We need a cap for our 3 mL SPE cartridges, one that a liquid handler's needle can go through. Labs load racks of cartridges and leave them on the deck. The cap has to keep dust out and stop a sample drying for an hour or so. The needle comes in for the sample, then again for a wash or two, and the cap must close after each visit. It's thrown away with the cartridge, so it has to be cheap. Reckon on 500,000 a year.

The barrels are fixed: bores run from 8.8 to 9.0 mm, with a flat rim about 12 mm across. The probe is fixed too. It has a round-tipped 1.6 mm needle with a flat shoulder 12 mm across, 10 mm back from the tip. It can land 0.5 mm off centre and press down with 25 N, and it stays down until the pressure has dropped. We want 1 bar above the bed without leaks while the probe is down. The needle mustn't lift the cap as it leaves, wet or dry. People fit and remove caps by hand, no tools, with no more than 40 N to push one on. Cartridges stand 20 mm apart, the storage lid leaves 2 mm above the rims, and the cap should stay within 7 mm of the rim inside the barrel, even with the needle in.

It will see water, buffers and brief splashes of methanol or ethanol, and nothing may leach out that shows up in an analysis. Some labs freeze racks at -20 °C, others autoclave at 121 °C. We have a clean room with plastics and rubber presses, a toolroom, cutting and punching presses, ovens, a wash line and packing, plus outside suppliers for film, sheet, machined parts and printing.

## Design

**A bore that varies by 0.2 mm**

Three loads matter. At 1 bar in the largest bore, the pressure pushes up on the cap with π/4 × 9.0² × 0.1 = 6.4 N. The probe presses down with 25 N, so it can hold the cap while the barrel is pressurised. When the needle leaves, nothing holds the cap except its own grip on the barrel, and that grip may be wet.

The first choice is whether to seal outside the barrel or inside it. A skirt round the 12 mm rim would see π/4 × 12² × 0.1 = 11.3 N, and the pressure would swell it away from the barrel. A plug in the bore sees 6.4 N, and pressure inside a hollow plug pushes its wall onto the barrel. I take the plug.

Polypropylene would be the cheap material, but the spread in bores rules out a plain press fit. Taking up 0.2 mm on 8.9 mm is 2.2% strain. At a stiffness of 1,500 MPa that is about 34 MPa, roughly where polypropylene yields. It would need a soft ring and a soft centre as well, so more pieces and an assembly step. One piece of rubber does all three jobs. I choose unpigmented, platinum-cured liquid silicone of 60 Shore A: it stands the autoclave and the freezer, and carries no pigment or plasticiser into the sample.

The hardness comes from the flange. The probe squeezes it against the rim over a ring from 9.7 to 12 mm, about 39 mm², so at 0.64 MPa. With a stiffness near 3.6 MPa, the 1.5 mm flange would give about 0.27 mm between slippery faces, and I expect about 0.2 mm since friction holds the faces. At 30 Shore A, about a third as stiff, it could squash by about a third of its thickness.

The plug tapers from 9.3 mm at its root to 9.2 mm at its tip and is 4.2 mm long. That leaves 0.2 to 0.3 mm of squeeze in the largest bore and 0.4 to 0.5 mm in the smallest. Between the 0.2 mm root radius and the 0.4 mm shoulder radius there is 3.6 mm of straight flank to seal. The shoulder's end face is about 8.4 mm across, so it enters even an 8.8 mm bore before the squeeze begins.

A solid plug would be simplest, but it is too stiff. Treated as a free cylinder in an 8.9 mm bore, it presses with about 0.27 MPa. With a well about 4.4 mm across through its middle, the figure is about 0.13 MPa, and the push-in force falls with it. In a 9.0 mm bore the hollow plug presses with about 0.09 MPa, just below the 0.1 MPa it must seal. But once the barrel is pressurised, the well fills too, because the opening round the needle leaks, and that pressure adds to the contact.

**Letting a blunt needle through**

An uncut membrane keeps vapour in best, but this needle has a round tip. Across a 4 mm span, the tip can push the membrane only about 4 mm before the probe's shoulder lands. The free ring beside the needle then stretches from 1.2 to about 4.2 mm, or 3.5 times. Silicone often survives that, so the needle could stop with the membrane still whole. If it did burst, the tear would be ragged and might not close. The opening has to be cut beforehand.

I cut a cross, with two slits 3.7 mm long. It makes four short flaps, each rooted on a line 1.31 mm from the axis. The needle's radius is 0.8 mm, and with the full 0.5 mm offset it reaches 1.3 mm. So the needle still comes down inside the roots, but with no margin to speak of, and the folded flap on that side is squeezed between needle and membrane. A vaulted underside, hollowed by 0.5 mm, steers the tip towards the crossing.

The membrane is 0.7 mm thick in the middle, 0.6 mm where the grooves cross, and about 1.15 mm at its edge. Bending stiffness goes with the cube of thickness, so a 1.0 mm middle would be about three times as stiff. I estimate the needle's drag at 1.1 N on the way out and the plug's wet grip at 3 to 6 N. Three times that drag would use up the lower figure, so I stay at 0.7 mm.

The membrane could sit at the flange or at the plug's inner end. At the flange, the well below it would be a pocket of about 0.08 mL open to the sample. At the inner end, the flaps open into free space and the well faces the probe. I put it in a nose 6.0 mm across at its base, which stands 1.1 mm beyond the shoulder. The nose has 1.4 mm or more of room all round in the bore, so it finds the mouth before the plug bites. A shallow moat, about 0.33 mm deep once its floor is rounded, runs round it.

The well is 5 mm across below a 0.5 mm lead-in and 4 mm at the membrane. A needle 0.5 mm off centre clears its narrowest part by 0.7 mm. The lead-in opens to 6 mm at the flange's face, so the probe's shoulder has a flat ring from 6 to 12 mm to seal on. With the probe off centre, the ring is still 2.5 mm wide at its narrowest.

The flange is 16.9 mm across. It overhangs the barrel's rim by about 2.4 mm, which is the edge that fingers peel up, and leaves 3.1 mm to the next cap.

**One mould, then one blade**

At 500,000 a year I injection mould the silicone. Sixteen cavities need 31,250 shots, or about 390 hours at 45 s each; four would need about 1,560 hours. The mould parts at the flange's outer face, so no flash line crosses the plug. The flange's rim has 3° of draft from that face. The core pin forms the well with 5.7° of draft and no undercut. The gate sits on the rim, away from the seal and the membrane, and is trimmed to a flat 0.1 mm deep.

The nose fills last, so air leaves round the mould's nose insert and round a vent pin in its middle. These leave a 0.05 mm step round the nose and a 1.5 mm spot on the dome.

Moulding the slits open would leave gaps, since steel blades have thickness. I mould the membrane whole, with two shallow grooves 3.8 mm long, and slit along them afterwards. A cut removes nothing, so the flaps meet face to face. The blade comes through the well, which at 4 mm clears it by 0.15 mm at each end, and the slits stop 0.15 mm inside the membrane's edge. The gate flat shows the blade which way the cross lies.

There are no bought parts and nothing to assemble. The order is mould, trim the gate, post-cure for 4 hours at 200 °C to drive out volatiles, slit, wash, inspect and bag. No release agent or oil is used. The user presses the cap in, nose first, until the flange lies on the rim.

**What holds and what must be tried**

- **Fit in bores of 8.8 to 9.0 mm:** met, with 0.2 to 0.5 mm of squeeze.
- **Room:** met for the pitch and the lid. The flange takes 16.9 of the 20 mm pitch and stands 1.5 mm above the rim, where the lid leaves 2 mm. The nose reaches 5.3 mm into the barrel, and the open flaps about 6.5 of the 7 mm allowed with the flange squeezed. That assumes they fold only at their roots, so their reach isn't shown and has to be measured with the needle in, before release.
- **1.6 mm needle, 0.5 mm off centre:** it clears the well, but only just stays inside the flaps' roots. To be tested.
- **1 bar with the probe down:** 25 N against 6.4 N holds the cap. Leakage is to be tested.
- **Needle must not lift the cap:** 1.1 N of drag against 3 to 6 N of wet grip, both estimates. To be tested wet and dry, also with the needle 0.5 mm off centre, where the squeezed flap adds drag.
- **Fitting by hand, 40 N at most:** I estimate 20 N, rising to 28 N as the flange lands. A dry, sticky barrel or a small bore could reach 40 N. To be tested, with removal, which I put at 9 N when peeled.
- **Closing after each visit, keeping dust out, and an hour without drying:** to be tested. Silicone passes vapour more readily than most rubbers, so this is no cap for long storage.
- **-20 °C and 121 °C:** met by the material, good from -40 to 121 °C. The plug's grip in a frozen rack and after an autoclave is to be tested.
- **Water, buffers, brief alcohols:** met by the material. Leaching is to be tested after the post-cure.
- **Cheap, at 500,000 a year:** not costed. It is one 0.6 g piece with one cut. Silicone, mould, press time and slitting have to be priced before release.

I accept some limits. A bare needle can dispense but cannot pressurise the barrel, because the open cross leaks at its corners. A wet cap is likely to lift at 1 bar if the probe isn't holding it. Hexane and chlorinated solvents swell silicone, so the cap isn't for them.

design.py (build123d, millimetres) builds the pieces and their assembly, and ends with product, the parts list, where each made piece names the folder of its shop programs. Its other words: order: each copy with the way it comes from, and how far; show: about six seconds of the product at work; limbs: a latch, tab or flap that bends as part of its piece; yearly: how many are made in a year; spec: the ratings, loads, sizes and flows of such a product.

FILE: design.py
from math import radians, sqrt, tan

from build123d import *


# Flange: depth stop, grip, and the face on which the probe's shoulder seals
FLANGE_D = 16.9
FLANGE_T = 1.5
FLANGE_DRAFT = 3
FLANGE_R = 0.3
GATE_FLAT = 0.1
GATE_TURN = -80

# Plug: seals in a 3 mL SPE barrel (bore 8.8 to 9.0 by trade custom, no formal standard)
PLUG_ROOT_D = 9.3
PLUG_TIP_D = 9.2
PLUG_L = 4.2
ROOT_R = 0.2
SHOULDER_R = 0.4
SHOULDER_Z = FLANGE_T + PLUG_L

# Nose, standing in a dished moat, with a fine seam where the mould's insert ends
MOAT_D = 7.2
MOAT_DEPTH = 0.5
MOAT_R = 0.8
FOOT_R = 0.15
NOSE_ROOT_D = 6.0
NOSE_TIP_D = 5.8
NOSE_H = 1.1
NOSE_R = 0.3
SEAM_STEP = 0.05
SEAM_Z = SHOULDER_Z + 0.2
HEIGHT = SHOULDER_Z + NOSE_H

# Low dome let into the nose, with the vent pin's spot in the middle; its matt face is left smooth
DOME_D = 4.0
DOME_H = 0.1
SPOT_D = 1.5
SPOT_DEPTH = 0.05

# Membrane under the whole dome, vaulted so that pressure in the barrel wedges its flaps shut
MEMBRANE_T = 0.7  # in the middle
VAULT_H = 0.5
MEMBRANE_Z = HEIGHT - SPOT_DEPTH - MEMBRANE_T
VAULT_Z = MEMBRANE_Z - VAULT_H

# Cross: two shallow grooves, slit right through along their floors into four flaps
CROSS_L = 3.8
CROSS_TURN = 25
GROOVE_W = 0.25
GROOVE_DEPTH = 0.15
SLIT_L = 3.7
SLIT_W = 0.01  # a hairline for cut faces that touch, since the blade takes nothing away
FLAP_OPEN = 80

# Needle well, open and drafted, for a probe with a round-tipped needle of 1.6 (1/16 inch) and a flat shoulder of 12
WELL_D = 5.0
WELL_LEAD_IN = 0.5
WELL_R = 0.2
NEEDLE_L = 10  # from tip to shoulder
FLANGE_SQUEEZE = 0.2  # between the probe's shoulder and the barrel's rim


def corner(sketch, point):
    return sketch.vertices().sort_by_distance(point)[0]


def make_moulding():
    """The cap as it leaves the mould, with its membrane whole."""
    rim = (FLANGE_D / 2 - FLANGE_T * tan(radians(FLANGE_DRAFT)), FLANGE_T)
    root = (PLUG_ROOT_D / 2, FLANGE_T)
    shoulder = (PLUG_TIP_D / 2, SHOULDER_Z)
    moat = (MOAT_D / 2, SHOULDER_Z)
    foot = (NOSE_ROOT_D / 2, SHOULDER_Z - MOAT_DEPTH)
    seam = [(NOSE_ROOT_D / 2, SEAM_Z), (NOSE_ROOT_D / 2 - SEAM_STEP, SEAM_Z)]
    tip = (NOSE_TIP_D / 2, HEIGHT)
    seat = (DOME_D / 2, HEIGHT - DOME_H)
    vault = (DOME_D / 2, VAULT_Z)
    with BuildPart() as moulding:
        # Flange, plug, nose and dome
        with BuildSketch(Plane.XZ) as body:
            with BuildLine():
                Polyline((0, HEIGHT), (0, 0), (FLANGE_D / 2, 0), rim, root, shoulder, moat, foot, *seam, tip,
                         (DOME_D / 2, HEIGHT), seat)
                TangentArc((0, HEIGHT), seat, tangent=(1, 0))
            make_face()
            for point, radius in ((rim, FLANGE_R), (root, ROOT_R), (shoulder, SHOULDER_R),
                                  (moat, MOAT_R), (foot, FOOT_R), (tip, NOSE_R)):
                fillet(corner(body, point), radius)
        revolve(axis=Axis.Z)

        # Needle well: lead-in, drafted bore and vault
        with BuildSketch(Plane.XZ) as well:
            with BuildLine():
                Polyline((0, MEMBRANE_Z), (0, 0), (WELL_D / 2 + WELL_LEAD_IN, 0), (WELL_D / 2, WELL_LEAD_IN), vault)
                TangentArc((0, MEMBRANE_Z), vault, tangent=(1, 0))
            make_face()
            fillet(corner(well, vault), WELL_R)
        revolve(axis=Axis.Z, mode=Mode.SUBTRACT)

        # Centre spot
        with BuildSketch(Plane.XY.offset(HEIGHT)):
            Circle(SPOT_D / 2)
        extrude(amount=-SPOT_DEPTH, mode=Mode.SUBTRACT)

        # Grooves of the cross
        for plane in (Plane.XZ, Plane.YZ):
            with BuildSketch(plane):
                Polygon((0, HEIGHT - GROOVE_DEPTH), (GROOVE_W / 2, HEIGHT), (-GROOVE_W / 2, HEIGHT), align=None)
            extrude(amount=CROSS_L / 2, both=True, mode=Mode.SUBTRACT)

        # Flat on the rim, where the gate is trimmed
        with BuildSketch():
            with PolarLocations(FLANGE_D / 2, 1, GATE_TURN):
                Rectangle(2 * GATE_FLAT, FLANGE_D)
        extrude(amount=FLANGE_T, mode=Mode.SUBTRACT)
    return moulding.part


def cross_slit():
    with BuildSketch() as cross:
        Rectangle(SLIT_L, SLIT_W)
        Rectangle(SLIT_W, SLIT_L)
    return cross.sketch


def make_cap():
    moulding, slit = make_moulding(), cross_slit()
    with BuildPart() as cap:
        add(moulding)
        extrude(slit, amount=HEIGHT, mode=Mode.SUBTRACT)
    return cap.part


def flap(x, y):
    """The membrane's flap in one quadrant of the cross, rooted on the line between the ends of its two slits."""
    side, root = SLIT_L / 2 / sqrt(2), SLIT_L / 4
    return {"of": "Cap-1", "at": [x * root, y * root, (MEMBRANE_Z + HEIGHT) / 2], "axis": [-y, x, 0], "range": [0, FLAP_OPEN],
            "box": [[min(0, x * side), min(0, y * side), VAULT_Z], [max(0, x * side), max(0, y * side), HEIGHT]]}


if __name__ == "__main__":
    assembly = Compound(children=[
        Rot(0, 0, CROSS_TURN) * make_cap(),  # Cap-1
    ])

FLAPS = {"flap 1": flap(1, 1), "flap 2": flap(-1, 1), "flap 3": flap(-1, -1), "flap 4": flap(1, -1)}
OPEN, SHUT = dict.fromkeys(FLAPS, FLAP_OPEN), dict.fromkeys(FLAPS, 0)
SEATING = NOSE_H + PLUG_L
RIM = [FLANGE_D / 2, 0, FLANGE_T / 2]
BARREL, PROBE = "3 mL SPE cartridge", "probe with a round-tipped needle 1.6 and a shoulder 12"
PLUG_GRIP = "friction of the plug, 0.3 to 0.4 larger than the barrel's bore"

product = {
    "name": "Pierceable upper cap for a 3 mL SPE cartridge",
    "yearly": 500000,
    # Platinum-cured liquid silicone, 60 Shore A, unpigmented
    "pieces": {"Cap": {"folder": "cap", "material": "silicone", "finish": "translucent white silicone"}},
    "limbs": [{"name": name, **limb} for name, limb in FLAPS.items()],
    "order": [{"put": ["Cap-1"]}],
    "show": [{"move": pose, "seconds": 1.5} for pose in (OPEN, SHUT, OPEN, SHUT)],
    "spec": {
        # 1 bar is dispensed with the probe's shoulder on the flange, which seals the well and holds the cap down, wet or dry
        "size": [FLANGE_D, FLANGE_D, HEIGHT], "grams": 0.6, "bar": 1, "range_c": [-40, 121],
        "wetted": ["Cap-1"], "meets": ["water", "ethanol", "methanol", "autoclave"],
        # The liquid runs inside the needle, which holds the flaps open
        "flows": [{"of": "water", "bar": 1, "in": [0, 0, WELL_LEAD_IN], "out": [0, 0, HEIGHT], "open": OPEN, "shut": SHUT, "bore": 0.8}],
        "acts": [
            {"act": "lift", "mate": "bench", "from": 0, "to": 30, "grip": "Cap-1", "at": RIM, "by": ["weight"],
             "curve": [[0, 0.006], [30, 0.006]], "source": "worked"},
            {"act": "push cap", "mate": BARREL, "from": 0, "to": SEATING, "grip": "Cap-1", "at": [PLUG_ROOT_D / 2, 0, 0],
             "hold": BARREL, "by": [PLUG_GRIP, "flange landing on the barrel's rim"],
             "curve": [[0, 0], [NOSE_H, 0], [NOSE_H + SHOULDER_R, 4], [SEATING - ROOT_R, 20], [SEATING, 28]], "source": "worked"},
            # In the next three acts the probe is what is gripped; "grip" and "at" give where it bears on the cap
            {"act": "insert needle", "mate": PROBE, "from": 0, "to": NEEDLE_L, "grip": "Cap-1", "at": [0, 0, MEMBRANE_Z],
             "hold": BARREL, "by": ["bending and friction of the flaps"],
             "curve": [[0, 0], [MEMBRANE_Z, 0], [MEMBRANE_Z + 1.5, 1.4], [MEMBRANE_Z + 2.5, 1.1], [NEEDLE_L, 1.1]], "source": "worked"},
            {"act": "seal and hold cap down", "mate": PROBE, "from": 0, "to": FLANGE_SQUEEZE, "grip": "Cap-1", "at": [PLUG_ROOT_D / 2, 0, 0],
             "hold": BARREL, "by": ["flange squeezed between the probe's shoulder and the barrel's rim", "back pressure"],
             "curve": [[0, 1.1], [FLANGE_SQUEEZE, 25]], "source": "worked"},
            {"act": "withdraw needle", "mate": PROBE, "from": NEEDLE_L, "to": 0, "grip": "Cap-1", "at": [0, 0, MEMBRANE_Z],
             "hold": BARREL, "by": ["friction of the flaps"],
             "curve": [[NEEDLE_L, 1.1], [MEMBRANE_Z + 2.5, 1.1], [MEMBRANE_Z + 1.5, 0.3], [MEMBRANE_Z, 0], [0, 0]], "source": "worked"},
            # Peeled from one side, the plug lets go at about half of the 17 N of a straight pull
            {"act": "peel cap off", "mate": BARREL, "from": SEATING, "to": 0, "grip": "Cap-1", "at": RIM,
             "hold": BARREL, "by": [PLUG_GRIP],
             "curve": [[SEATING, 0], [SEATING - 0.3, 9], [NOSE_H + SHOULDER_R, 2], [NOSE_H, 0], [0, 0]], "source": "worked"},
        ],
    },
}
